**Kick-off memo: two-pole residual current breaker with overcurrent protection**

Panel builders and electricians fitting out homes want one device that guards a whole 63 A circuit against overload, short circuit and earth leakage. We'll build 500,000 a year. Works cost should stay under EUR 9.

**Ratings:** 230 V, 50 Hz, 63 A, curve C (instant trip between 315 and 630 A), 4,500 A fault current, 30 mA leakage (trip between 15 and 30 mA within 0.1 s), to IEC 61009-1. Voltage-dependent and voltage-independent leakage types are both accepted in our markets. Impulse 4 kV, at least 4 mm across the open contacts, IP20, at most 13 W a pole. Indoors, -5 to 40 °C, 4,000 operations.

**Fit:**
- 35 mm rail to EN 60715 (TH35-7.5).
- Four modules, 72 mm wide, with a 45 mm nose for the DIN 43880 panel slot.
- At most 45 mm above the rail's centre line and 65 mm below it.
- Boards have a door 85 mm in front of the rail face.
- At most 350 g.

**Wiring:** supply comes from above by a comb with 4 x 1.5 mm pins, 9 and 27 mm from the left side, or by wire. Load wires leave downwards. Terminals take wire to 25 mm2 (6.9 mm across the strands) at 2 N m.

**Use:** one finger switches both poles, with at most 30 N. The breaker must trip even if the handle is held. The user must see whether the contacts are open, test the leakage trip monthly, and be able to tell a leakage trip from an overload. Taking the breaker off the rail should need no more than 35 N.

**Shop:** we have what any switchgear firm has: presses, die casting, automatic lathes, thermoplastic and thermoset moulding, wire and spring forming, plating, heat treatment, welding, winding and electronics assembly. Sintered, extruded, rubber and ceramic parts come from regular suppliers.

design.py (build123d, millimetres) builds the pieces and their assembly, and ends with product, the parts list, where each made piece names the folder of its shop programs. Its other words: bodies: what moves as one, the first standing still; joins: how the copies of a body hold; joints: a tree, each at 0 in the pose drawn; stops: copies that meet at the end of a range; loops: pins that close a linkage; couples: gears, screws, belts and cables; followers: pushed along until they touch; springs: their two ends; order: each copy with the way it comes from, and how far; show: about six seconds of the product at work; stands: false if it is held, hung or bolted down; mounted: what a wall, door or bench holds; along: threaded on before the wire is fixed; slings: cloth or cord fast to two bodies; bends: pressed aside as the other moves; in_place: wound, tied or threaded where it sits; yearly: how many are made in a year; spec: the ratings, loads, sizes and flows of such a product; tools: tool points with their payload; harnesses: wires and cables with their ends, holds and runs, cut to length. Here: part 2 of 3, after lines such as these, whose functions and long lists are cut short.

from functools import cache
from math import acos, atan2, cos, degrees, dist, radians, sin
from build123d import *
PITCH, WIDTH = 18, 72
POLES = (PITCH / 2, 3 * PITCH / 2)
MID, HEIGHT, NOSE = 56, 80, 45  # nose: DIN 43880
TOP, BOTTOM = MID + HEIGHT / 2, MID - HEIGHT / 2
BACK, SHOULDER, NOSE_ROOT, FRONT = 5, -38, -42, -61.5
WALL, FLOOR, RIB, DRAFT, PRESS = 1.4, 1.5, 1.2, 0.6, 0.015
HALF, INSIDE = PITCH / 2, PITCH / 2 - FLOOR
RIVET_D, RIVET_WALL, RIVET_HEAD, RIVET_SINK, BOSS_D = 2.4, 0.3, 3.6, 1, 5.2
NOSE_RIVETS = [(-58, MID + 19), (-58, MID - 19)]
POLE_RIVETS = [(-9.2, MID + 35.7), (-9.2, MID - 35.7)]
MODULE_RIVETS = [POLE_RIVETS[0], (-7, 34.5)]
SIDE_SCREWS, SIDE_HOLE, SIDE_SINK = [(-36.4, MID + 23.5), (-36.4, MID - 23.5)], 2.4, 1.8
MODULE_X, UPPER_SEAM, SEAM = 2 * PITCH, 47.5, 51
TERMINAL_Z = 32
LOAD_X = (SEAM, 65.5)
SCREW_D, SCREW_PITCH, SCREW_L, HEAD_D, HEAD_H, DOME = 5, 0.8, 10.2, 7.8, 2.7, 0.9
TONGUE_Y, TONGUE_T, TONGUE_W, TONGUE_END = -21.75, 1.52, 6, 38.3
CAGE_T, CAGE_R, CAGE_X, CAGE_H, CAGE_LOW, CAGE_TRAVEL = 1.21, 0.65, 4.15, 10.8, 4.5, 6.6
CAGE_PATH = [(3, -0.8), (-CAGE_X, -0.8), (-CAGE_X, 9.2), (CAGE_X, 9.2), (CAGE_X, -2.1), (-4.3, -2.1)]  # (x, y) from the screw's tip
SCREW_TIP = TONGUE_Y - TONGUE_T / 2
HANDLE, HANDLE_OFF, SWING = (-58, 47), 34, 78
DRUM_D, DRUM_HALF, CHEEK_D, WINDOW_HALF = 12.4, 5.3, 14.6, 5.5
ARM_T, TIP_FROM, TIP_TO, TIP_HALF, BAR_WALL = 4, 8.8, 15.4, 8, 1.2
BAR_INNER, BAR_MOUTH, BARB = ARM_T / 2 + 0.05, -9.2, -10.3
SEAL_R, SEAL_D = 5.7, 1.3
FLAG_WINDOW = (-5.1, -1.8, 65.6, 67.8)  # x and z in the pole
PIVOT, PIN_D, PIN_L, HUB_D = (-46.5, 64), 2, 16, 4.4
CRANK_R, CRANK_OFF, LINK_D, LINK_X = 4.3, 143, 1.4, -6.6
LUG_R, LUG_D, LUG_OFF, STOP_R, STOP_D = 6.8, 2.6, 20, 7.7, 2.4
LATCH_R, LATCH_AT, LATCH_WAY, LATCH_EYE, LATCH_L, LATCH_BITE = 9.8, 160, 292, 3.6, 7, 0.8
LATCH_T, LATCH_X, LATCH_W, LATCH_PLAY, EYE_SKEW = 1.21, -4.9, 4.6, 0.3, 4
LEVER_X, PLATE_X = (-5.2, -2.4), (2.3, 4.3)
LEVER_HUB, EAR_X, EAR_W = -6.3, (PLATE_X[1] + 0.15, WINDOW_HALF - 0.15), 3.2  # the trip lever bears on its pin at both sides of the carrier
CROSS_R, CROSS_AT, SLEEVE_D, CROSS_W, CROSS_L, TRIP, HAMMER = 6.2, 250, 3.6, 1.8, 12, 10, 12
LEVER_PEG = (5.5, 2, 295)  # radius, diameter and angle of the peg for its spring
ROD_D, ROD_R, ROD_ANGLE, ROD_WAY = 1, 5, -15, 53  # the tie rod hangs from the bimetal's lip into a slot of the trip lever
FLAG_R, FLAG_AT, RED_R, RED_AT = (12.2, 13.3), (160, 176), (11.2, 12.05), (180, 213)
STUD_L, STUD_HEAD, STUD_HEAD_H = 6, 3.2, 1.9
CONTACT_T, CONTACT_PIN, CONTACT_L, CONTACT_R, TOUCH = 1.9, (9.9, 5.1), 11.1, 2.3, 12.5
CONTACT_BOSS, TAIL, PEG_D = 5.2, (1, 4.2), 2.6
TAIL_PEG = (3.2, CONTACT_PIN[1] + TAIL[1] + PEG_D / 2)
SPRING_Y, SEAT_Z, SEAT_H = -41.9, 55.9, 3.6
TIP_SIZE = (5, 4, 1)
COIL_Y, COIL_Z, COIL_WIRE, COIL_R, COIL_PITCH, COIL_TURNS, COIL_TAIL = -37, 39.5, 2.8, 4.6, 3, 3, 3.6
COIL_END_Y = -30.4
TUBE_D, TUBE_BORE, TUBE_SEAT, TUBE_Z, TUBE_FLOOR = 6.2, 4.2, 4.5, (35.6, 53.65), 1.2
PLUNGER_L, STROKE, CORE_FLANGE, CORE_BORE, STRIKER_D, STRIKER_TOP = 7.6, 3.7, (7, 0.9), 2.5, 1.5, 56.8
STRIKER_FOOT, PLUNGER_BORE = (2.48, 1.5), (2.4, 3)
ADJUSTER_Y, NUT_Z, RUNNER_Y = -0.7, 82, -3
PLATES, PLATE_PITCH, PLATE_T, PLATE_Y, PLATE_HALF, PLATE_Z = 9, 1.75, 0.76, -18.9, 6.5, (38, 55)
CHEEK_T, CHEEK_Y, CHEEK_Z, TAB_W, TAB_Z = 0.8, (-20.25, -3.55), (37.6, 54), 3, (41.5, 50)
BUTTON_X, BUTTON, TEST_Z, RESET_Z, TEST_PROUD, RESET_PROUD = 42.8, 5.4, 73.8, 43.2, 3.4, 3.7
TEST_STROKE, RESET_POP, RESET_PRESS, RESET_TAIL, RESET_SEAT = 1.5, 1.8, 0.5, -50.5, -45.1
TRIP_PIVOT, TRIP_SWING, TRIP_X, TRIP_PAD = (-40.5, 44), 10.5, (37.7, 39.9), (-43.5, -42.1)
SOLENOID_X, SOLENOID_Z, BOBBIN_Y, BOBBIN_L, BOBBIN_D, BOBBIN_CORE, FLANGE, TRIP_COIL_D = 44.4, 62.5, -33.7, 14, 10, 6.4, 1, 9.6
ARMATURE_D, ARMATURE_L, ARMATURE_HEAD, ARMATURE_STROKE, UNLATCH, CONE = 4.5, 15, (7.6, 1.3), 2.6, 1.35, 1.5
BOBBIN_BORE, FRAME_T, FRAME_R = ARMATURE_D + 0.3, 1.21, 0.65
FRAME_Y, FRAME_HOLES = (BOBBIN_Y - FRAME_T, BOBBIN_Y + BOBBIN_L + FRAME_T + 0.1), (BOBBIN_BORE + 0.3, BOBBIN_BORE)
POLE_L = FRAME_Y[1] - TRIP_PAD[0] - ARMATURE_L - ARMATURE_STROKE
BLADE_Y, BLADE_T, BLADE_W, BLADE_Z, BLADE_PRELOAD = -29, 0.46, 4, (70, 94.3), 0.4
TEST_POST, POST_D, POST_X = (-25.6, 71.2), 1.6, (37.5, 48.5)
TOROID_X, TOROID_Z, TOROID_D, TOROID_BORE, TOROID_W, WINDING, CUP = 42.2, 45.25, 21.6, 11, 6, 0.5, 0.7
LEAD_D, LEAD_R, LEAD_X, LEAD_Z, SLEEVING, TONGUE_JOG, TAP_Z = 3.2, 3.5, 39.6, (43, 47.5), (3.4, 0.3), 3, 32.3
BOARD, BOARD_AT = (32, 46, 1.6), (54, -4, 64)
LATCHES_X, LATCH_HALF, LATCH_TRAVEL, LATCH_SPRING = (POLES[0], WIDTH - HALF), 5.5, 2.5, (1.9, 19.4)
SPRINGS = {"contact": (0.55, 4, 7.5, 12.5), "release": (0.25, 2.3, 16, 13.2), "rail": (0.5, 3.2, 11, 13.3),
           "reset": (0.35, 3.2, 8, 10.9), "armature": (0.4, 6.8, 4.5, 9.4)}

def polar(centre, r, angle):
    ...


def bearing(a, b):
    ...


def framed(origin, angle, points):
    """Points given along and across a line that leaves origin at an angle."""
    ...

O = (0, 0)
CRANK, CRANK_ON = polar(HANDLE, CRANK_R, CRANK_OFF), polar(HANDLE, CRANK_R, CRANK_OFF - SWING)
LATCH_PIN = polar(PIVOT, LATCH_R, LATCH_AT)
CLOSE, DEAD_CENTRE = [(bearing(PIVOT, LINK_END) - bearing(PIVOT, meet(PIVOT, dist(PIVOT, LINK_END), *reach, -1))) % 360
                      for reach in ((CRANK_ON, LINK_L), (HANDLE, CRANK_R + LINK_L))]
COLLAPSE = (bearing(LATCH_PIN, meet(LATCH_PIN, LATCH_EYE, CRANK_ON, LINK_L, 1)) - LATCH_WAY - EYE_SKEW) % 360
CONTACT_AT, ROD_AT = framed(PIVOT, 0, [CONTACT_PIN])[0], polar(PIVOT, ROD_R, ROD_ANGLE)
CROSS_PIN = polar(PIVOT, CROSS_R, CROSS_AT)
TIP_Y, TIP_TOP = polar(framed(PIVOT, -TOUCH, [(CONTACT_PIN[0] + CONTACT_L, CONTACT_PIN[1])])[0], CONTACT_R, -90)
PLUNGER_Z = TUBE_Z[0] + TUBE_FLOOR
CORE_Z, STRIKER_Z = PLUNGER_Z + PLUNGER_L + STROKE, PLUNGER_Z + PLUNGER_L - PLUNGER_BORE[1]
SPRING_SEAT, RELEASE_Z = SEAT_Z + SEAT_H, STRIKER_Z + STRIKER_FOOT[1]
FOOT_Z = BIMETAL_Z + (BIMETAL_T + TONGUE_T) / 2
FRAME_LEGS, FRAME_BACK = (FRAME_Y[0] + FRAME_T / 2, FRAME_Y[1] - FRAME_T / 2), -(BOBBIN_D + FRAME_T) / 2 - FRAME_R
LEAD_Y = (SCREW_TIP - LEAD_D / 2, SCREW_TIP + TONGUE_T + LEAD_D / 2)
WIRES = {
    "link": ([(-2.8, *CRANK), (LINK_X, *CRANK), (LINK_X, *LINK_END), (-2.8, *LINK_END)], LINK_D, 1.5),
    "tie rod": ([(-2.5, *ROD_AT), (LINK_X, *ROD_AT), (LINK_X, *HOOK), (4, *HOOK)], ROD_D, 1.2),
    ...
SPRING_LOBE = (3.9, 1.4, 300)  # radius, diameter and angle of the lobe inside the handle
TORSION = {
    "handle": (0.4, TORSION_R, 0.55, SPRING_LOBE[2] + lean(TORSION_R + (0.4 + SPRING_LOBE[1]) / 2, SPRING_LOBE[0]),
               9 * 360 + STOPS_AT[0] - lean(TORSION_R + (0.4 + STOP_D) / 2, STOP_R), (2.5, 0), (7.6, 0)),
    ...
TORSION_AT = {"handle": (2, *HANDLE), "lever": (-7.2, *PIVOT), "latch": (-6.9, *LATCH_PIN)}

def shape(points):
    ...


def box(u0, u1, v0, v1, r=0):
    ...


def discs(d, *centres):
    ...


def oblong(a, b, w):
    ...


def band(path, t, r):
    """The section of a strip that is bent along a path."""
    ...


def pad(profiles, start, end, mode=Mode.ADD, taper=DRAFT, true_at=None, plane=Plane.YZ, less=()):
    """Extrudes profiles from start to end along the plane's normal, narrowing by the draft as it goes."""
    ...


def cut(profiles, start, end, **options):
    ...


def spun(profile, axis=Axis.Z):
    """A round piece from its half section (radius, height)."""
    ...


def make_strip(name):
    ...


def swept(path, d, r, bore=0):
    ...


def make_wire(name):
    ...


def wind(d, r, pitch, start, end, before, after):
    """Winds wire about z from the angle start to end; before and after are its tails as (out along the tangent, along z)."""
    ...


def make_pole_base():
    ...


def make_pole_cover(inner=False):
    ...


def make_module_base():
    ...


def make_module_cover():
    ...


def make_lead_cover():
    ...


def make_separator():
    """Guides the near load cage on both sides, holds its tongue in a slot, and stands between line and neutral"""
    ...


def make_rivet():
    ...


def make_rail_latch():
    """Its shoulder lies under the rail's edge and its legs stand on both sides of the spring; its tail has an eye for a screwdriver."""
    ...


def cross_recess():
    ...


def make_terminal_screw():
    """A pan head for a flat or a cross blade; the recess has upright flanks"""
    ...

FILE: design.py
def make_cage():
    """A folded ring; the thread runs through both layers of its lap"""
    with BuildPart() as cage:
        pad(band(CAGE_PATH, CAGE_T, CAGE_R), -CAGE_LOW, CAGE_H - CAGE_LOW, taper=0, plane=Plane.XY)
        cut(discs(SCREW_D, O), 0, 4, taper=0, plane=Plane.XZ)
    return cage.part


# Handle and mechanism

def make_handle():
    """Drawn with its arm along -y."""
    def at(r, angle):
        return polar(O, r, angle - HANDLE_OFF)
    half = ARM_T / 2
    groove = box(-10.4, -8.6, -half - 1, -half + 0.6)
    with BuildPart() as handle:
        for side in (1, -1):
            pad([discs(DRUM_D, O), discs(LUG_D, at(LUG_R, LUG_OFF)), oblong(O, (half - TIP_TO, 0), ARM_T)], 0, side * DRUM_HALF,
                less=[groove, discs(SEAL_D + 0.2, at(SEAL_R + 0.1, 180))])
            pad(oblong((-half - TIP_FROM, 0), (half - TIP_TO, 0), ARM_T), side * DRUM_HALF, side * TIP_HALF, true_at=0, less=[groove])
            cut(oblong((-11.2, 0), (-13.4, 0), 1.8), side * TIP_HALF, side * 0.6)
        cut(discs(8.4, O), DRUM_HALF, -2, less=[discs(HUB_D - 0.2, O), discs(SPRING_LOBE[1], at(SPRING_LOBE[0], SPRING_LOBE[2]))])
        cut(discs(PIN_D + 0.2, O), -DRUM_HALF, DRUM_HALF, taper=0)
        cut(discs(LINK_D + 0.15, at(CRANK_R, CRANK_OFF)), -DRUM_HALF, -2.6, taper=0)
    return handle.part


def bar_channel(r, flare=0.05):
    centre = ARM_T / 2 - TIP_TO
    return [discs(2 * r, (centre, 0)), shape([(centre, r), (BAR_MOUTH, r + flare), (BAR_MOUTH, -r - flare), (centre, -r)])]


def bar_windows():
    return pad([box(side * 2, side * 5.7, -BAR_INNER, 1) for side in (1, -1)], 18, -BARB, Mode.PRIVATE, true_at=-BARB, plane=Plane.XZ)


def make_tie_bar():
    half, under = PITCH / 2 + TIP_HALF, -BAR_INNER
    barb = shape([(BARB, under - 0.5), (BARB, under + 0.5), (BARB + 0.3, under + 0.5), (BAR_MOUTH, under), (BAR_MOUTH, under - 0.5)])
    with BuildPart() as bar:
        pad(bar_channel(BAR_INNER + BAR_WALL, 0.1), -half, half, taper=0)
        for side in (1, -1):
            cut(bar_channel(BAR_INNER), side * (HALF - TIP_HALF - 0.1), side * half, taper=0)
            pad(barb, side * 2.2, side * 5.5, taper=0)
        add(bar_windows(), mode=Mode.SUBTRACT)
        pad(box(-half, half, -5, 5), -BAR_MOUTH, 18, Mode.INTERSECT, plane=Plane.XZ)
    return bar.part


def flag(start, end, inside, outside):
    """A sector of the position indicator about the pivot."""
    with BuildSketch(mode=Mode.PRIVATE) as sketch:
        add(shape([O, polar(O, 20, start), polar(O, 20, end)]))
        Circle(outside, mode=Mode.INTERSECT)
        if inside:
            Circle(inside, mode=Mode.SUBTRACT)
    return sketch.sketch


def make_carrier():
    """Carries latch and moving contact, and shows its green flag in the window when off"""
    latch = polar(O, LATCH_R, LATCH_AT)
    with BuildPart() as carrier:
        pad([shape([O, latch, TAIL_PEG, CONTACT_PIN]), flag(*FLAG_AT, 0, FLAG_R[1]), discs(HUB_D + 0.4, O), discs(HUB_D, latch), discs(PEG_D + 0.4, TAIL_PEG)],
            *PLATE_X, taper=0)
        pad(flag(*FLAG_AT, *FLAG_R), PLATE_X[0], -5.6)
        pad([discs(HUB_D, O), oblong(O, latch, 3.6)], PLATE_X[0], LEVER_X[1] + 0.2)  # the web keeps the link's force from twisting the plate
        pad([discs(HUB_D - 0.2, latch), flag(LATCH_AT, LATCH_AT + 8, LATCH_R + 0.5, FLAG_R[1])], PLATE_X[0], LATCH_X + LATCH_T + 0.1)
        pad(discs(PEG_D, TAIL_PEG), PLATE_X[0], 0.1 - CONTACT_T / 2, true_at=0)
        pad(discs(CONTACT_BOSS, CONTACT_PIN), PLATE_X[0], CONTACT_T / 2 + 0.1)
        pad(discs(CONTACT_BOSS, CONTACT_PIN), PLATE_X[0], 6.5)
        cut(discs(PIN_D + 0.2, O), -HALF, HALF, taper=0)
        cut(discs(PIN_D - PRESS, latch, CONTACT_PIN), -HALF, HALF, taper=0)
    return carrier.part


def latch_outline():
    """Along the latch from its pin; its nose bears on the trip lever. The eye is set aside so that the link folds it; both holes are greased"""
    with BuildSketch(mode=Mode.PRIVATE) as sketch:
        add(oblong(O, (LATCH_EYE - 0.2, 0), LATCH_W))
        add(shape([(LATCH_EYE, 0), (LATCH_L, 0), (LATCH_L - 0.2, -1.5), (LATCH_EYE, -2.2)]))
        add([discs(PIN_D + 0.1, O), discs(LINK_D + 0.15, polar(O, LATCH_EYE, EYE_SKEW))], mode=Mode.SUBTRACT)
    return sketch.sketch


def contact_outline():
    """About its pin: the tail over the spring, and the arm with its round contact face"""
    spring = SPRING_Y - CONTACT_AT[0]
    with BuildSketch(mode=Mode.PRIVATE) as sketch:
        add([oblong(O, (CONTACT_L, 0), 2 * CONTACT_R), discs(6, O), box(spring - 0.95, spring + 0.95, TAIL[0] - 1.8, TAIL[1]),
             shape([(spring - 2.4, TAIL[0]), (5.5, TAIL[0]), (0, TAIL[1]), (spring - 2.4, TAIL[1])])])
        add(discs(PIN_D + 0.1, O), mode=Mode.SUBTRACT)
    return sketch.sketch


def plate_outline():
    """A splitter plate with its notch and four tabs, as (x, z)"""
    with BuildSketch(mode=Mode.PRIVATE) as sketch:
        add(box(-PLATE_HALF, PLATE_HALF, *PLATE_Z, 0.5))
        add([box(-PLATE_HALF - CHEEK_T, PLATE_HALF + CHEEK_T, z - TAB_W / 2, z + TAB_W / 2) for z in TAB_Z])
        add(shape([(-4, PLATE_Z[1]), (-0.7, PLATE_Z[1] - 8), (0.7, PLATE_Z[1] - 8), (4, PLATE_Z[1])]), mode=Mode.SUBTRACT)
    return sketch.sketch


def cheek_outline():
    """A fibre cheek of the arc chute, slotted for the tabs"""
    with BuildSketch(mode=Mode.PRIVATE) as sketch:
        add(box(*CHEEK_Y, *CHEEK_Z))
        with Locations([(PLATE_Y + k * PLATE_PITCH, z) for k in range(PLATES) for z in TAB_Z]):
            Rectangle(PLATE_T - 0.04, TAB_W - 0.04, mode=Mode.SUBTRACT)
    return sketch.sketch


def tongue_outline():
    """The near load tongue steps aside, to keep its weld away from the toroid"""
    half, low, high = TONGUE_W / 2, MID - TONGUE_END, LEAD_Z[0] + 1.2
    return shape([(-half, low), (half, low), (half, 30.2), (half + TONGUE_JOG, 30.2 + TONGUE_JOG), (half + TONGUE_JOG, high),
                  (TONGUE_JOG - half, high), (TONGUE_JOG - half, 31 + TONGUE_JOG), (-half, 31)])


def make_flat(profile, t):
    with BuildPart() as flat:
        extrude(profile, amount=t, dir=(0, 0, 1))
    return flat.part


def make_cross_pin():
    """A square key that couples the trip levers of both poles"""
    with BuildPart() as pin:
        for side in (1, -1):
            pad(box(0.2 - CROSS_L / 2, CROSS_L / 2 - 0.4, -CROSS_W / 2, CROSS_W / 2), 0, side * CROSS_W / 2, plane=Plane.XY)
    return pin.part


def make_trip_lever():
    """Its catch holds the latch; striker, tie rod and cross pin each turn it away. Turned on by the striker, its hammer knocks the contact open.
    Its red flag follows the carrier's green one into the window"""
    edge, cross = LATCH_L - LATCH_BITE, polar(O, CROSS_R, CROSS_AT)
    catch = framed(polar(O, LATCH_R, LATCH_AT), LATCH_WAY, [(edge, 7), (edge, LATCH_PLAY), (LATCH_L, LATCH_PLAY), (LATCH_L, -2.6), (LATCH_L + 1.6, -2.6)])
    heel, peg = STRIKER_TOP + 0.2 - PIVOT[1], discs(LEVER_PEG[1], polar(O, LEVER_PEG[0], LEVER_PEG[2]))
    hammer = framed(O, bearing(O, CONTACT_PIN) - HAMMER, [(11.6, -3), (10.2, -3)])
    paddle = [*framed(O, CLOSE, [(7.4, heel + 1.5), (7.4, heel), (11.6, heel), (11.6, heel + 1.5)]), *hammer]
    red = [flag(*RED_AT, *RED_R), flag(RED_AT[1] - 7, RED_AT[1], 9.5, RED_R[1])]
    ends, key = [polar(O, ROD_R, ROD_ANGLE + a) for a in (DEAD_CENTRE, -TRIP)], (CROSS_W + 0.15) / 2
    with BuildSketch(mode=Mode.PRIVATE) as slot:
        with BuildLine(mode=Mode.PRIVATE) as way:
            RadiusArc(*ends, ROD_R)
        SlotArc(way.edge(), ROD_D + 0.3)
    with BuildPart() as lever:
        pad([shape([*catch, cross, (2.3, -4.6), *paddle[1:], (6.6, 1), (1, 1.8)]), discs(HUB_D, O, cross), discs(3.6, ends[0]), peg, *red], *LEVER_X, taper=0)
        pad(shape(paddle), LEVER_X[1], CONTACT_T / 2 - 0.1)
        pad(red[0], LEVER_X[1], FLAG_WINDOW[1] + 0.6, taper=0)
        pad(peg, LEVER_X[0], -6.6, taper=0)
        pad(discs(SLEEVE_D, cross), LEVER_X[1], LEVER_X[0] + PITCH - 0.2, true_at=HALF + 2)  # reaches the next pole, or the module
        pad([oblong(O, cross, EAR_W), discs(HUB_D, O)], *EAR_X, taper=0)  # keeps a push on the sleeve from cocking the lever
        pad(discs(HUB_D - 0.2, O), LEVER_X[0], LEVER_HUB, taper=0)  # carries the spring
        cut([discs(PIN_D + 0.15, O), slot.sketch], -HALF, HALF, taper=0)
        for start in (LEVER_X[0], LEVER_X[0] + PITCH - CROSS_L / 2):
            cut(Pos(cross) * box(-key, key, -key, key, 0.2), start, start + CROSS_L / 2, taper=0)
    return lever.part


def make_torsion_spring(name):
    with BuildPart() as spring:
        wind(*TORSION[name])
    return spring.part


def make_spring(name):
    d, outside = SPRINGS[name][:2]
    return spun([(outside / 2 - d, 0), (outside / 2, 0), (outside / 2, FITTED[name]), (outside / 2 - d, FITTED[name])])


def make_spring_seat():
    """Stands the live contact spring further from the magnet's steel than the contacts open"""
    r = SPRINGS["contact"][1] / 2
    return spun([(1.1, 0), (r + 0.05, 0), (r, SEAT_H), (1.35, SEAT_H), (1.2, SEAT_H + 1.2), (0, SEAT_H + 1.2), (0, SEAT_H - 1), (1, SEAT_H - 1)])


FITTED = {"contact": CONTACT_AT[1] + TAIL[0] - SPRING_SEAT, "release": TUBE_Z[1] - 1.4 - RELEASE_Z, "rail": 30 - LATCH_SPRING[1],
          "reset": RESET_SEAT - RESET_TAIL, "armature": FRAME_Y[0] - TRIP_PAD[1]}

# Round metal pieces: half sections (radius, height)
CORE_L = TUBE_Z[1] - CORE_Z
ROUNDS = {
    "stud": [(0, -STUD_HEAD_H), (STUD_HEAD / 2, -STUD_HEAD_H), (STUD_HEAD / 2, 0), (PIN_D / 2, 0), (PIN_D / 2, STUD_L - 0.3), (PIN_D / 2 - 0.2, STUD_L), (0, STUD_L)],
    "plunger": [(0, 0), (TUBE_BORE / 2 - 0.1, 0), (TUBE_BORE / 2 - 0.1, PLUNGER_L), (PLUNGER_BORE[0] / 2, PLUNGER_L),
                (PLUNGER_BORE[0] / 2, PLUNGER_L - PLUNGER_BORE[1]), (0, PLUNGER_L - PLUNGER_BORE[1])],
    "core": [(CORE_BORE / 2, 0), (TUBE_BORE / 2, 0), (TUBE_BORE / 2, CORE_L - 3), (TUBE_SEAT / 2 + PRESS, CORE_L - 2.7),
             (TUBE_SEAT / 2 + PRESS, CORE_L), (CORE_FLANGE[0] / 2, CORE_L), (CORE_FLANGE[0] / 2, CORE_L + CORE_FLANGE[1]),
             (STRIKER_D / 2 + 0.1, CORE_L + CORE_FLANGE[1]), (STRIKER_D / 2 + 0.1, CORE_L - 1.4), (CORE_BORE / 2, CORE_L - 1.4)],
    "armature": [(0, -ARMATURE_HEAD[1]), (ARMATURE_HEAD[0] / 2, -ARMATURE_HEAD[1]), (ARMATURE_HEAD[0] / 2, 0), (ARMATURE_D / 2, 0), (ARMATURE_D / 2, ARMATURE_L),
                 (ARMATURE_D / 2 - CONE, ARMATURE_L + CONE), (0, ARMATURE_L + CONE)],
    "trip core": [(0, -1.3), (3.3, -1.3), (3.3, 0), (BOBBIN_BORE / 2 + PRESS, 0), (BOBBIN_BORE / 2 + PRESS, 4), (BOBBIN_BORE / 2 - 0.05, 4.3),
                  (BOBBIN_BORE / 2 - 0.05, POLE_L), (ARMATURE_D / 2, POLE_L), (ARMATURE_D / 2 - CONE, POLE_L - CONE), (0, POLE_L - CONE)],
}
POST_L = POST_X[1] - POST_X[0]


def rod_profile(d, length):
    return [(0, 0), (d / 2 - 0.15, 0), (d / 2, 0.15), (d / 2, length - 0.15), (d / 2 - 0.15, length), (0, length)]


def make_rod(d, length):
    return spun(rod_profile(d, length))


# Magnetic release

COIL_SPLAY = degrees(acos(COIL_R / (COIL_END_Y - COIL_Y)))  # both tails end over the strips
COIL_LEG = ((COIL_END_Y - COIL_Y) * sin(radians(COIL_SPLAY)), COIL_WIRE + COIL_TAIL)
COIL = (COIL_WIRE, COIL_R, COIL_PITCH, 90 + COIL_SPLAY, 360 * (COIL_TURNS + 1) + 90 - COIL_SPLAY, COIL_LEG, COIL_LEG)


def make_coil():
    """Enamelled wire with bare tails."""
    with BuildPart() as coil:
        wind(*COIL)
    return coil.part


def make_yoke():
    with BuildPart() as yoke:
        add(make_strip("yoke"))
        cut(discs(TUBE_D + 0.05, (0, COIL_Y)), TUBE_Z[0], TUBE_Z[1] + 1, taper=0, plane=Plane.XY)
    return yoke.part


def make_striker():
    """An insulating pin; the release spring bears on its foot."""
    (d, h), length = STRIKER_FOOT, STRIKER_TOP - STRIKER_Z
    return spun([(0, 0), (d / 2, 0), (d / 2, h), (STRIKER_D / 2, h), (STRIKER_D / 2, length), (0, length)])


def make_tube():
    length = TUBE_Z[1] - TUBE_Z[0]
    return spun([(0, 0), (TUBE_D / 2 - 0.17, 0), (TUBE_D / 2, length), (TUBE_SEAT / 2, length), (TUBE_SEAT / 2, length - 3), (TUBE_BORE / 2, TUBE_FLOOR), (0, TUBE_FLOOR)])


def make_contact_tip():
    with BuildPart() as tip:
        Box(*TIP_SIZE, align=(Align.CENTER, Align.CENTER, Align.MAX))
        fillet(tip.edges().filter_by(Axis.Z), 0.5)
    return tip.part


# Leakage module

def button(profile, pockets):
    """A square button with rounded edges, about the middle of its hole in the front."""
    with BuildPart() as cap:
        for side in (1, -1):
            pad(shape(profile), 0, side * BUTTON / 2)
        front = min(y for y, _ in profile)
        with BuildPart(mode=Mode.PRIVATE) as rounded:
            Box(BUTTON, 40, BUTTON + 0.02, align=(Align.CENTER, Align.MIN, Align.CENTER))
            fillet(rounded.edges(), 0.6)
        add(Pos(0, front - 0.01, 0) * rounded.part, mode=Mode.INTERSECT)
        for side in (1, -1):
            cut(pockets, side * BUTTON / 2, side * 0.6, taper=0)
    return cap.part


def make_test_button():
    """The upper rivet passes its notch and ends its travel both ways."""
    half, rivet, end = BUTTON / 2, NOSE_RIVETS[0][0] - FRONT, BLADE_Y - FRONT + BLADE_PRELOAD
    notch = (rivet - RIVET_D / 2 - TEST_STROKE, rivet + RIVET_D / 2)
    with BuildPart() as test:
        add(button([(-TEST_PROUD, -half), (7, -half), (7, half), (notch[1], half), (notch[1], -0.2), (notch[0], -0.2), (notch[0], half), (-TEST_PROUD, half)],
                   box(0.2, 5.8, -1.9, -1)))
        for side in (1, -1):
            pad(shape([(6.5, -1.3), (end - 1, -1.3), (end, 0.6), (end, 1.3), (6.5, 1.3)]), 0, side * 1.5, taper=0)
    return test.part


def make_reset_button():
    """The trip link's hook holds it in; once out, its step keeps the hook lifted."""
    half, tail = BUTTON / 2, RESET_TAIL - FRONT
    with BuildPart() as reset:
        add(button([(-RESET_PROUD, -half), (tail, -half), (tail, half), (9.4, half), (9.4, 1.1), (7.4, 1.1), (7.4, -0.9), (4.8, -0.9), (4.8, half), (-RESET_PROUD, half)],
                   [box(0.6, 3.6, -1.5, 1.5), discs(1.7, (-1.5, 0.7))]))
        cut(discs(0.6, *[(-RESET_PROUD - 0.1, z) for z in (-1.5, -0.5, 0.5, 1.5)]), -half, half, taper=0)
        pad(discs(2.2, O), 0.5 - tail, -tail - FITTED["reset"] + RESET_PRESS, taper=0, plane=Plane.XZ)
    return reset.part


def make_trip_link():
    """Pulled by the armature, it lifts its hook out of the reset button and pushes the trip lever's sleeve"""
    hook, fork = box(-55.7, -54.2, 42.4, 48), ARMATURE_D / 2 + 0.3
    with BuildPart() as link:
        pad([shape([(-38.4, 44), (-41.2, SOLENOID_Z + 5), (TRIP_PAD[0], SOLENOID_Z + 5), (TRIP_PAD[0], 53.5), (-52.7, 53.5), (-52.7, 60.5), (-54.9, 60.5), (-55.8, 48),
                    (-55.8, 46.3), (-42.6, 46.3), (-42.6, 44)]), discs(5, TRIP_PIVOT)], *TRIP_X, taper=0)
        pad(hook, TRIP_X[1], 46, true_at=BUTTON_X)
        pad(box(*TRIP_PAD, SOLENOID_Z - 5, SOLENOID_Z + 5), TRIP_X[1], SOLENOID_X + 2.5, true_at=SOLENOID_X)
        pad(discs(5, TRIP_PIVOT), TRIP_X[1], SOLENOID_X + BOBBIN_D / 2 - 0.1)
        cut(box(-45, -41, SOLENOID_Z - fork - 0.4, SOLENOID_Z + fork), SOLENOID_X + 2.5, SOLENOID_X - fork)
        cut(discs(3.1, TRIP_PIVOT), MODULE_X, SEAM, taper=0)
    return link.part


def make_bobbin():
    """The armature slides in one end of its bore, and the fixed core sits in the other"""
    rim, core, bore = BOBBIN_D / 2, BOBBIN_CORE / 2, BOBBIN_BORE / 2
    return spun([(bore, 0), (rim, 0.06), (rim, FLANGE - 0.05), (core, FLANGE), (core, BOBBIN_L - FLANGE), (rim, BOBBIN_L - FLANGE + 0.05), (rim, BOBBIN_L - 0.06),
                 (bore, BOBBIN_L)])


def make_trip_frame():
    """Closes the iron circuit from the fixed core round the coil to the armature"""
    with BuildPart() as frame:
        add(make_strip("trip frame"))
        for y, d in zip(FRAME_LEGS, FRAME_HOLES):
            cut(discs(d, O), -y - FRAME_T, -y + FRAME_T, taper=0, plane=Plane.XZ)
    return frame.part


def ring(bore, outside, low, high):
    return [(bore / 2, low), (outside / 2, low), (outside / 2, high), (bore / 2, high)]

def make_trip_coil():
    return spun(ring(BOBBIN_CORE, TRIP_COIL_D, FLANGE, BOBBIN_L - FLANGE))


def toroid_ring(inset, top=None):
    return ring(TOROID_BORE + 2 * inset, TOROID_D - 2 * inset, inset, TOROID_W - (inset if top is None else top))


def make_toroid_core():
    """Both main leads pass through it"""
    return spun(toroid_ring(WINDING + CUP, WINDING + 0.2))


def make_toroid_cup():
    with BuildPart() as cup:
        add(spun(toroid_ring(WINDING)))
        add(spun(toroid_ring(WINDING + CUP, 0)), mode=Mode.SUBTRACT)
    return cup.part


def make_toroid_winding():
    with BuildPart() as winding:
        with BuildSketch(Plane.XZ):
            add(shape(toroid_ring(0)))
            add(shape(toroid_ring(WINDING)), mode=Mode.SUBTRACT)
        revolve(axis=Axis.Z)
        cut(discs(1, polar(O, (TOROID_D + TOROID_BORE) / 4, 52)), TOROID_W, TOROID_W - WINDING, taper=0, plane=Plane.XY)  # start and end of the wire
    return winding.part


def make_board():
    return make_flat(box(-BOARD[0] / 2, BOARD[0] / 2, -BOARD[1] / 2, BOARD[1] / 2), BOARD[2])


# Bought

def make_sleeve(lead, end_x, notched=False):
    """Insulates a main lead from the pole to its tongue; the second is notched for the test wire"""
    path, d, r = WIRES[lead]
    with BuildPart() as sleeve:
        add(swept([(*path[0][:2], BOTTOM - 1), *path[1:-1], (end_x, *path[-1][1:])], SLEEVING[0] + 2 * SLEEVING[1], r, SLEEVING[0]))
        if notched:
            cut(box(LEAD_Y[1] + 1.1, LEAD_Y[1] + d, TAP_Z - 1.2, TAP_Z + 1.2), LEAD_X - d, LEAD_X + d, taper=0)
    return sleeve.part


def make_side_screw():
    return spun([(0, -45), (0.2, -45), (1.1, -43.2), (1.1, 0), (2.1, 0), (2.1, 1.05), (1.4, 1.8), (0, 1.8)]) - Pos(0, 0, 0.8) * make_flat(
        shape([(x / 2, y / 2) for x, y in cross_recess()]), 1)


def make_adjuster():
    with BuildPart() as screw:
        add(spun([(0, -8), (1.15, -8), (1.5, -7.65), (1.5, 0), (0, 0)]))
        with BuildSketch():
            RegularPolygon(0.75, 6, major_radius=False)
        extrude(amount=-2, mode=Mode.SUBTRACT)
    return screw.part


def make_nut():
    with BuildPart() as nut:
        with BuildSketch():
            RegularPolygon(2.75, 6, major_radius=False)
            Circle(1.5, mode=Mode.SUBTRACT)
        extrude(amount=2.4)
    return nut.part


# Places

ALONG_X, ALONG_Y, TO_FRONT = Plane.YZ.location, Rot(-90, 0, 0), Rot(90, 0, 0)
TERMINALS = [(x, side, 0 if side > 0 else CAGE_PATH[2][1] - CAGE_T / 2 - TONGUE_T - LEAD_D) for x in POLES for side in (1, -1)] + [(x, -1, 0) for x in LOAD_X]
RIVETS = [(PITCH, *at) for at in POLE_RIVETS + NOSE_RIVETS] + [(3 * PITCH, *at) for at in MODULE_RIVETS + NOSE_RIVETS]

if __name__ == "__main__":
    def in_poles(piece, place=Location()):
        return [Pos(x, 0, 0) * place * piece for x in POLES]

    screw, cage, rivet, stud, plate = make_terminal_screw(), make_cage(), make_rivet(), spun(ROUNDS["stud"]), make_flat(plate_outline(), PLATE_T)
    cheek, pin, rail_latch, rail_spring = make_flat(cheek_outline(), CHEEK_T), make_rod(PIN_D, PIN_L), make_rail_latch(), make_spring("rail")
    turned = Pos(0, *HANDLE) * Rot(HANDLE_OFF, 0, 0)
    toroid, solenoid = Pos(TOROID_X, TONGUE_Y, TOROID_Z) * ALONG_X, Pos(SOLENOID_X, 0, SOLENOID_Z)
    assembly = Compound(children=[
        *in_poles(make_pole_base()),  # Pole base
        Pos(POLES[0], 0, 0) * make_pole_cover(),  # Outer cover-1
        Pos(POLES[1], 0, 0) * make_pole_cover(inner=True),  # Inner cover-1
        make_module_base(),  # Module base-1
        make_module_cover(),  # Module cover-1
        make_lead_cover(),  # Lead cover-1
        Pos(sum(LOAD_X) / 2, 0, 0) * make_separator(),  # Separator-1
        *[Pos(at) * ALONG_X * rivet for at in RIVETS],  # Rivet
        *[Pos(SIDE_SINK, *at) * Rot(0, -90, 0) * make_side_screw() for at in SIDE_SCREWS],  # Side screw
        *[Pos(x, 0, 0) * rail_latch for x in LATCHES_X],  # Rail latch
        *[Pos(x, *LATCH_SPRING) * rail_spring for x in LATCHES_X],  # Rail spring
        *[Pos(x, SCREW_TIP, MID + side * TERMINAL_Z) * TO_FRONT * screw for x, side, _ in TERMINALS],  # Terminal screw
        *[Pos(x, SCREW_TIP - shut, MID + side * TERMINAL_Z) * Rot(0, 90 - 90 * side, 0) * cage for x, side, shut in TERMINALS],  # Cage
        *in_poles(make_handle(), turned),  # Handle
        Pos(PITCH, 0, 0) * turned * make_tie_bar(),  # Tie bar-1
        *[Pos(x - PIN_L / 2, *at) * ALONG_X * pin for at in (HANDLE, PIVOT) for x in POLES],  # Pivot pin
        *in_poles(make_torsion_spring("handle"), Pos(TORSION_AT["handle"]) * ALONG_X),  # Handle spring
        *in_poles(make_wire("link")),  # Link
        *in_poles(make_carrier(), Pos(0, *PIVOT)),  # Carrier
        *in_poles(make_flat(latch_outline(), LATCH_T), Pos(LATCH_X, *LATCH_PIN) * ALONG_X * Rot(0, 0, LATCH_WAY)),  # Latch
        *[Pos(x + dx - 0.1, *at) * ALONG_X * stud for dx, at in ((LATCH_X, LATCH_PIN), (-CONTACT_T / 2, CONTACT_AT)) for x in POLES],  # Stud
        *in_poles(make_trip_lever(), Pos(0, *PIVOT)),  # Trip lever
        *in_poles(make_torsion_spring("lever"), Pos(TORSION_AT["lever"]) * ALONG_X),  # Lever spring
        *in_poles(make_torsion_spring("latch"), Pos(TORSION_AT["latch"]) * ALONG_X),  # Latch spring
        Pos(POLES[1] + LEVER_X[0], *CROSS_PIN) * make_cross_pin(),  # Cross pin-1
        *in_poles(make_wire("tie rod")),  # Tie rod
        *in_poles(make_flat(contact_outline(), CONTACT_T), Pos(-CONTACT_T / 2, *CONTACT_AT) * ALONG_X),  # Moving contact
        *in_poles(make_spring_seat(), Pos(0, SPRING_Y, SEAT_Z)),  # Spring seat
        *in_poles(make_spring("contact"), Pos(0, SPRING_Y, SPRING_SEAT)),  # Contact spring
        *in_poles(make_wire("braid")),  # Braid
        *in_poles(make_strip("bimetal")),  # Bimetal
        *in_poles(make_strip("line tongue")),  # Line tongue
        *in_poles(make_strip("runner")),  # Arc runner
        *in_poles(make_adjuster(), Pos(0, ADJUSTER_Y, FOOT_Z + TONGUE_T / 2 + 8)),  # Adjuster
        *in_poles(make_nut(), Pos(0, ADJUSTER_Y, NUT_Z)),  # Adjuster nut
        *in_poles(make_strip("fixed contact")),  # Fixed contact
        *in_poles(make_contact_tip(), Pos(0, TIP_Y, TIP_TOP)),  # Contact tip
        *in_poles(make_coil(), Pos(0, COIL_Y, COIL_Z)),  # Coil
        *in_poles(make_strip("coil tongue")),  # Coil tongue
        *in_poles(make_yoke()),  # Yoke
        *in_poles(make_tube(), Pos(0, COIL_Y, TUBE_Z[0])),  # Coil tube
        *in_poles(spun(ROUNDS["core"]), Pos(0, COIL_Y, CORE_Z)),  # Core
        *in_poles(spun(ROUNDS["plunger"]), Pos(0, COIL_Y, PLUNGER_Z)),  # Plunger
        *in_poles(make_striker(), Pos(0, COIL_Y, STRIKER_Z)),  # Striker
        *in_poles(make_spring("release"), Pos(0, COIL_Y, RELEASE_Z)),  # Release spring
        *[Pos(x, PLATE_Y + k * PLATE_PITCH + PLATE_T / 2, 0) * TO_FRONT * plate for x in POLES for k in range(PLATES)],  # Arc plate
        *[Pos(x + dx, 0, 0) * ALONG_X * cheek for x in POLES for dx in (PLATE_HALF, -PLATE_HALF - CHEEK_T)],  # Chute cheek
        make_wire("first lead"),  # First lead-1
        make_wire("second lead"),  # Second lead-1
        make_sleeve("first lead", LOAD_X[0] - 0.5),  # First sleeve-1
        make_sleeve("second lead", LOAD_X[1] - TONGUE_W / 2 - 0.1, notched=True),  # Second sleeve-1
        Pos(LOAD_X[0], TONGUE_Y + TONGUE_T / 2, 0) * TO_FRONT * make_flat(tongue_outline(), TONGUE_T),  # Short tongue-1
        Pos(LOAD_X[1], 0, 0) * make_strip("long tongue"),  # Long tongue-1
        toroid * make_toroid_core(),  # Toroid core-1
        toroid * make_toroid_cup(),  # Toroid cup-1
        toroid * make_toroid_winding(),  # Toroid winding-1
        Pos(BOARD_AT) * TO_FRONT * make_board(),  # Board-1
        solenoid * Pos(0, BOBBIN_Y, 0) * ALONG_Y * make_bobbin(),  # Bobbin-1
        solenoid * Pos(0, BOBBIN_Y, 0) * ALONG_Y * make_trip_coil(),  # Trip coil-1
        solenoid * Rot(0, 90, 0) * make_trip_frame(),  # Trip frame-1
        solenoid * Pos(0, FRAME_Y[1], 0) * TO_FRONT * spun(ROUNDS["trip core"]),  # Trip core-1
        solenoid * Pos(0, TRIP_PAD[0], 0) * ALONG_Y * spun(ROUNDS["armature"]),  # Armature-1
        solenoid * Pos(0, TRIP_PAD[1], 0) * ALONG_Y * make_spring("armature"),  # Armature spring-1
        make_trip_link(),  # Trip link-1
        Pos(BUTTON_X, FRONT, RESET_Z) * make_reset_button(),  # Reset button-1
        Pos(BUTTON_X, RESET_TAIL, RESET_Z) * ALONG_Y * make_spring("reset"),  # Reset spring-1
        Pos(BUTTON_X, FRONT, TEST_Z) * make_test_button(),  # Test button-1
        Pos(BUTTON_X, 0, 0) * make_strip("blade"),  # Test blade-1
        Pos(POST_X[0], *TEST_POST) * ALONG_X * make_rod(POST_D, POST_L),  # Test post-1
    ])

# Product
WHITE, BLUE = "#f1f0ec plastic", "#2f86dc plastic"
CASE, FILLED, COPPER, STEEL, SOFT = "PA6 V0", "PBT-GF30 V0", "copper ETP", "steel DC01", "cold-heading steel C10C"
MADE = {
    **{name: ("PA6-GF30 V0", WHITE) for name in ("Pole base", "Outer cover", "Inner cover", "Separator")},
    **{name: (CASE, WHITE) for name in ("Module base", "Module cover", "Lead cover")},
    **{name: (FILLED, "#e8e4d8 plastic") for name in ("Cross pin", "Trip link", "Coil tube", "Striker", "Spring seat", "Bobbin", "Toroid cup")},
    **{name: (CASE, BLUE) for name in ("Handle", "Tie bar", "Reset button")},
    **{name: (COPPER, "silver") for name in ("Line tongue", "Coil tongue", "Fixed contact", "Moving contact")},
    **{name: (COPPER, "tin") for name in ("First lead", "Second lead", "Short tongue", "Long tongue")},
    **{name: (STEEL, "zinc steel") for name in ("Cage", "Yoke", "Trip frame", "Arc plate")},
    **{name: (SOFT, "zinc steel") for name in ("Terminal screw", "Stud", "Core", "Plunger", "Armature", "Trip core")},
    **{name: ("stainless spring steel 301", "stainless steel") for name in ("Link", "Tie rod", "Test blade")},
    **{f"{name} spring": ("spring steel", "steel") for name in ("Contact", "Release", "Rail", "Reset", "Armature", "Handle", "Lever", "Latch")},
    **{name: ("brass C260", "brass") for name in ("Rivet", "Test post")},
    **{name: ("copper winding", "copper") for name in ("Trip coil", "Toroid winding")},
    "Test button": (CASE, "#ff7f35 plastic"), "Rail latch": ("acetal (POM)", BLUE), "Carrier": (FILLED, "#12663a plastic"),
    "Trip lever": (FILLED, "#d8261c plastic"), "Latch": (STEEL, "nickel"), "Arc runner": (STEEL, "copper"), "Contact tip": ("silver contact AgSnO2", "silver"),
    "Bimetal": ("bimetal strip steel", "steel"),  # grade TB1425 of DIN 1715, with a conducting core: 0.25 microohm m, so 0.5 milliohm and 2 W from foot to braid
    "Chute cheek": ("vulcanised fibre", "#c8352b plastic"), "Toroid core": ("nanocrystalline iron ribbon", "steel"),
    "Coil": (COPPER, "copper"), "Board": ("FR4", "green plastic"),
}
PIECES = {name: {"folder": name.lower().replace(" ", "_"), "material": material, "finish": finish} for name, (material, finish) in MADE.items()}
PIECES["Rivet"]["set"] = True
PIECES["Test blade"]["flexible"] = True
PIECES["Terminal screw"]["threads"] = [{"male": True, "d": SCREW_D, "pitch": SCREW_PITCH, "from": [0, 0, 0], "to": [0, 0, SCREW_L - SCREW_PITCH]}]
PIECES["Cage"]["threads"] = [{"male": False, "d": SCREW_D, "pitch": SCREW_PITCH, "from": [0, -0.2, 0], "to": [0, -2.7, 0]}]
PIECES |= {"Side screw": {"bought": "TAPPING 2.2x45"}, "Pivot pin": {"bought": "ISO2338 2x16"},
           "Adjuster": {"bought": "ISO4026 M3x8"}, "Adjuster nut": {"bought": "ISO4032 M3"},
           "Braid": {"bought": "braided copper cord 6 mm2", "material": "braided copper cord", "finish": "copper", "grams": 1.7},
           **{f"{name} sleeve": {"bought": "silicone glass sleeving 3.4 x 0.3, 2.5 kV", "material": "silicone", "finish": f"{colour} rubber", "grams": 0.5}
              for name, colour in (("First", "red"), ("Second", "blue"))}}

X, Y, Z, LEFT, OUT, DOWN = [1, 0, 0], [0, 1, 0], [0, 0, 1], [-1, 0, 0], [0, -1, 0], [0, 0, -1]
BOTH, LATCHED = list(enumerate(POLES, 1)), {"latch 1": 0, "latch 2": 0}
CLAMPS = [(n, x, MID + side * TERMINAL_Z, [-shut, 0 if shut else CAGE_TRAVEL]) for n, (x, side, shut) in enumerate(TERMINALS, 1)]


def hinge(name, on, at, axis, reach=None, **more):
    return {"name": name, "type": "hinge", "on": on, "moves": name, "at": at, "axis": axis, **({"range": reach} if reach else {}), **more}


def slide(name, at, axis, reach, **more):
    return {"name": name, "type": "slide", "on": "frame", "moves": name, "at": at, "axis": axis, "range": reach, **more}


def put(*copies, way=LEFT, travel=25, **more):
    return {"put": list(copies), "from": way, "travel": travel, **more}


def torsion_spring(name, n, first, second):
    _, r, pitch, start, end, before, after = TORSION[name]
    x, *centre = TORSION_AT[name]
    x += POLES[n - 1]
    return {"copy": f"{name.capitalize()} spring-{n}", "from": [first, [x - before[1], *framed(centre, start, [(r, -before[0])])[0]]],
            "to": [second, [x + pitch * (end - start) / 360 + after[1], *framed(centre, end, [(r, after[0])])[0]]]}


def coil_spring(copy, seat, way, length, first, second):
    return {"copy": copy, "from": [first, list(seat)], "to": [second, [s + w * length for s, w in zip(seat, way)]]}


def chute(n):
    plates = [f"Arc plate-{PLATES * (n - 1) + k + 1}" for k in range(PLATES)]
    return plates, [f"Chute cheek-{2 * n - 1}", f"Chute cheek-{2 * n}"]


def rail_steps(n, way):
    return [{"group": f"clip {n}", "steps": [put(f"Rail latch-{n}"), put(f"Rail spring-{n}", way=Y)]}, put(f"@clip {n}", way=way)]


def pole_steps(n):
    plates, cheeks = chute(n)
    upper, lower = 2 * n - 1, 2 * n
    return [
        {"group": f"magnetic {n}", "steps": [
            put(f"Fixed contact-{n}"), put(f"Contact tip-{n}", way=Z), put(f"Coil-{n}", way=OUT), put(f"Coil tongue-{n}", way=Y), put(f"Yoke-{n}", way=OUT),
            put(f"Coil tube-{n}", way=Z), {"group": f"plunger {n}", "steps": [put(f"Plunger-{n}"), put(f"Striker-{n}", way=Z)]},
            put(f"@plunger {n}", way=Z), put(f"Release spring-{n}", way=Z), put(f"Core-{n}", way=Z),
            put(f"Cage-{lower}", way=DOWN), put(f"Terminal screw-{lower}", way=OUT)]},
        {"group": f"thermal {n}", "steps": [
            put(f"Bimetal-{n}"), put(f"Line tongue-{n}", way=Z), put(f"Arc runner-{n}", way=DOWN), put(f"Braid-{n}"), put(f"Moving contact-{n}", way=X),
            put(f"Cage-{upper}", way=Z), put(f"Terminal screw-{upper}", way=OUT), put(f"Carrier-{n}", way=X), put(f"Stud-{n + 2}"),
            put(f"Latch-{n}"), put(f"Stud-{n}"), put(f"Latch spring-{n}"),
            put(f"Trip lever-{n}", way=DOWN), put(f"Pivot pin-{n + 2}"), put(f"Contact spring-{n}", way=DOWN), put(f"Spring seat-{n}", way=DOWN)]},
        {"group": f"chute {n}", "steps": [put(cheeks[0]), put(*plates), put(cheeks[1])]},
        {"group": f"adjuster {n}", "steps": [put(f"Adjuster nut-{n}"), put(f"Adjuster-{n}", way=Z)]},
        put(f"Pole base-{n}"), put(f"Pivot pin-{n}"), put(f"@magnetic {n}"), put(f"@thermal {n}"), put(f"@chute {n}"), put(f"@adjuster {n}"),
        put(f"Lever spring-{n}"), put(f"Tie rod-{n}"), put(f"Handle spring-{n}"), put(f"Handle-{n}"), put(f"Link-{n}"),
        *([*rail_steps(1, LEFT), put("Outer cover-1")] if n == 1 else [put("Inner cover-1")])]


def harness(name, first, second, run, *wires):
    """Its second end is made on the bench, before that piece goes into the case; its first when the board is in."""
    return {"name": name, "after": second["on"], "ends": {"a": first | {"after": "Board-1"}, "b": second}, "runs": [["a", *run, "b"]],
            "wires": [[net, f"a.{pin}", f"b.{pin}", size, amps] for pin, (net, size, amps) in enumerate(wires, 1)]}


def on_board(reference):
    return {"board": "Board-1", "ref": reference}


def wire_end(copy, at, out, by="solder", **more):
    return {"on": copy, "by": by, "at": at, "out": out, **more}


TAP, SLANT = (TONGUE_Y + TONGUE_T / 2, 37.5), sin(radians(45))
HARNESSES = [
    harness("Line tap", on_board("J1"), wire_end("Short tongue-1", [LOAD_X[0] + TONGUE_JOG, *TAP], Y), [33], ("L", "AWG26 red", 0.1)),
    harness("Neutral tap", on_board("J2"), wire_end("Long tongue-1", [LOAD_X[1], *TAP], Y), [33], ("N", "AWG26 blue", 0.1)),
    harness("Coil leads", on_board("J3"), wire_end("Trip coil-1", [SOLENOID_X + SLANT * TRIP_COIL_D / 2, -27, SOLENOID_Z + SLANT * TRIP_COIL_D / 2],
                                              [SLANT, 0, SLANT], "lead", row=OUT, pitch=3), [28], ("L", "AWG28 red", 0.1), ("AC", "AWG28 black", 0.1)),
    harness("Toroid leads", on_board("J4"), wire_end("Toroid winding-1", [TOROID_X + TOROID_W, *polar((TONGUE_Y, TOROID_Z), (TOROID_D + TOROID_BORE) / 4, 52)],
                                                X, "lead", row=Y, pitch=1.4), [22], ("REF", "AWG30 white", 0.001), ("IN", "AWG30 green", 0.001)),
    harness("Test lead", on_board("J5"), wire_end("Test blade-1", [BUTTON_X, BLADE_Y + BLADE_T, 92.7], Y, "weld"), [37], ("TEST", "AWG26 yellow", 0.07)),
    harness("Test return", wire_end("Test post-1", [POST_X[1], *TEST_POST], X), wire_end("Second lead-1", [LEAD_X, LEAD_Y[1] + LEAD_D / 2, TAP_Z], Y),
            [72, [54, -24, 67], [62, -14, 55], [61, -12.5, 37], [46, -12.5, TAP_Z]], ("N", "AWG26 blue", 0.07)),
]

product = {
    "name": "Two-pole residual current breaker C63 30 mA",
    "yearly": 500000,
    "pieces": PIECES,
    "stands": False,
    "mounted": ["Pole base-1", "Pole base-2", "Module cover-1"],
    "bodies": {
        "frame": [],  # with the bimetals and tie rods, which an overload lifts by about 1.5 mm
        "handle": ["Handle-1", "Handle-2", "Tie bar-1"],
        "trip": ["Trip lever-1", "Trip lever-2", "Cross pin-1"],  # the key is a slip fit in both levers
        **{f"{body} {n}": [f"{piece}-{n}"] for n, _ in BOTH for body, piece in (
            ("link", "Link"), ("latch", "Latch"), ("contact", "Moving contact"), ("rail latch", "Rail latch"))},
        **{f"carrier {n}": [f"Carrier-{n}", f"Stud-{n}", f"Stud-{n + 2}"] for n, _ in BOTH},
        **{f"striker {n}": [f"Plunger-{n}", f"Striker-{n}"] for n, _ in BOTH},
        **{f"{body} {n}": [f"{piece}-{n}"] for n, *_ in CLAMPS for body, piece in (("screw", "Terminal screw"), ("cage", "Cage"))},
        "armature": ["Armature-1"], "trip link": ["Trip link-1"], "reset": ["Reset button-1"], "test": ["Test button-1"]},
    "joins": [
        *[join for n, _ in BOTH for join in (
            [f"Contact tip-{n}", f"Fixed contact-{n}", "solder"],  # each "solder" of the main path is resistance brazed
            [f"Coil-{n}", f"Fixed contact-{n}", "weld"], [f"Coil-{n}", f"Coil tongue-{n}", "weld"],  # resistance welds
            *[[f"Bimetal-{n}", f"{piece}-{n}", "solder"] for piece in ("Line tongue", "Arc runner", "Braid")],
            [f"Braid-{n}", f"Moving contact-{n}", "solder"],
            [f"Core-{n}", f"Coil tube-{n}", "press"],  # knurled; the crests are not drawn
            [f"Striker-{n}", f"Plunger-{n}", "press"],
            [f"Stud-{n}", f"Carrier-{n}", "press"], [f"Stud-{n + 2}", f"Carrier-{n}", "press"],  # knurled; the crests are not drawn
            [f"Adjuster-{n}", f"Adjuster nut-{n}", "glue"],  # turned at calibration to bend the bimetal's foot, then lacquered
            ["Tie bar-1", f"Handle-{n}", "snap"],
            *[[plate, cheek, "press"] for plate in chute(n)[0] for cheek in chute(n)[1]])],
        *[[f"Rivet-{k}", shell, "stake"] for k in range(1, 5) for shell in ("Outer cover-1", "Pole base-2")],
        *[[f"Rivet-{k}", shell, "stake"] for k in range(5, 9) for shell in ("Module base-1", "Module cover-1")],
        ["First lead-1", "Short tongue-1", "weld"], ["Second lead-1", "Long tongue-1", "weld"],
        ["Toroid core-1", "Toroid cup-1", "glue"], ["Toroid winding-1", "Module base-1", "glue"],
        ["Toroid winding-1", "Toroid cup-1", "glue"], ["Trip coil-1", "Bobbin-1", "glue"],  # wound on and varnished
        ["Trip core-1", "Trip frame-1", "press"], ["Trip core-1", "Bobbin-1", "press"],  # knurled; the crests are not drawn
        ["Test post-1", "Module base-1", "press"], ["Lead cover-1", "Module base-1", "snap"]],
    "joints": [
        hinge("handle", "frame", [PITCH, *HANDLE], LEFT, [0, SWING], after=LATCHED),
        hinge("trip", "frame", [POLES[0], *PIVOT], X, [-DEAD_CENTRE, TRIP]),
        *[joint for n, x in BOTH for joint in (
            hinge(f"link {n}", "handle", [x + LINK_X, *CRANK], X),
            hinge(f"carrier {n}", "frame", [x, *PIVOT], LEFT, [0, DEAD_CENTRE], after=LATCHED),
            hinge(f"latch {n}", f"carrier {n}", [x + LATCH_X, *LATCH_PIN], X, [0, COLLAPSE + 1], after={"handle": SWING, "armature": UNLATCH}, holds_by=[f"Trip lever-{n}", f"Latch-{n}"]),
            hinge(f"contact {n}", f"carrier {n}", [x, *CONTACT_AT], X, [0, 21]),
            slide(f"striker {n}", [x, COIL_Y, PLUNGER_Z], Z, [0, STROKE]),
            slide(f"rail latch {n}", [LATCHES_X[n - 1], LATCH_SPRING[0], 30], DOWN, [0, LATCH_TRAVEL]))],
        *[joint for n, x, z, reach in CLAMPS for joint in (
            hinge(f"screw {n}", "frame", [x, SCREW_TIP, z], Y, [360 * end / SCREW_PITCH for end in reach]),
            slide(f"cage {n}", [x, SCREW_TIP, z], OUT, reach))],
        slide("armature", [SOLENOID_X, BOBBIN_Y, SOLENOID_Z], Y, [0, ARMATURE_STROKE]),
        hinge("trip link", "frame", [BUTTON_X, *TRIP_PIVOT], LEFT, [0, TRIP_SWING]),
        slide("reset", [BUTTON_X, FRONT, RESET_Z], OUT, [-RESET_PRESS, RESET_POP], after={"armature": ARMATURE_STROKE}),
        slide("test", [BUTTON_X, FRONT, TEST_Z], Y, [0, TEST_STROKE])],
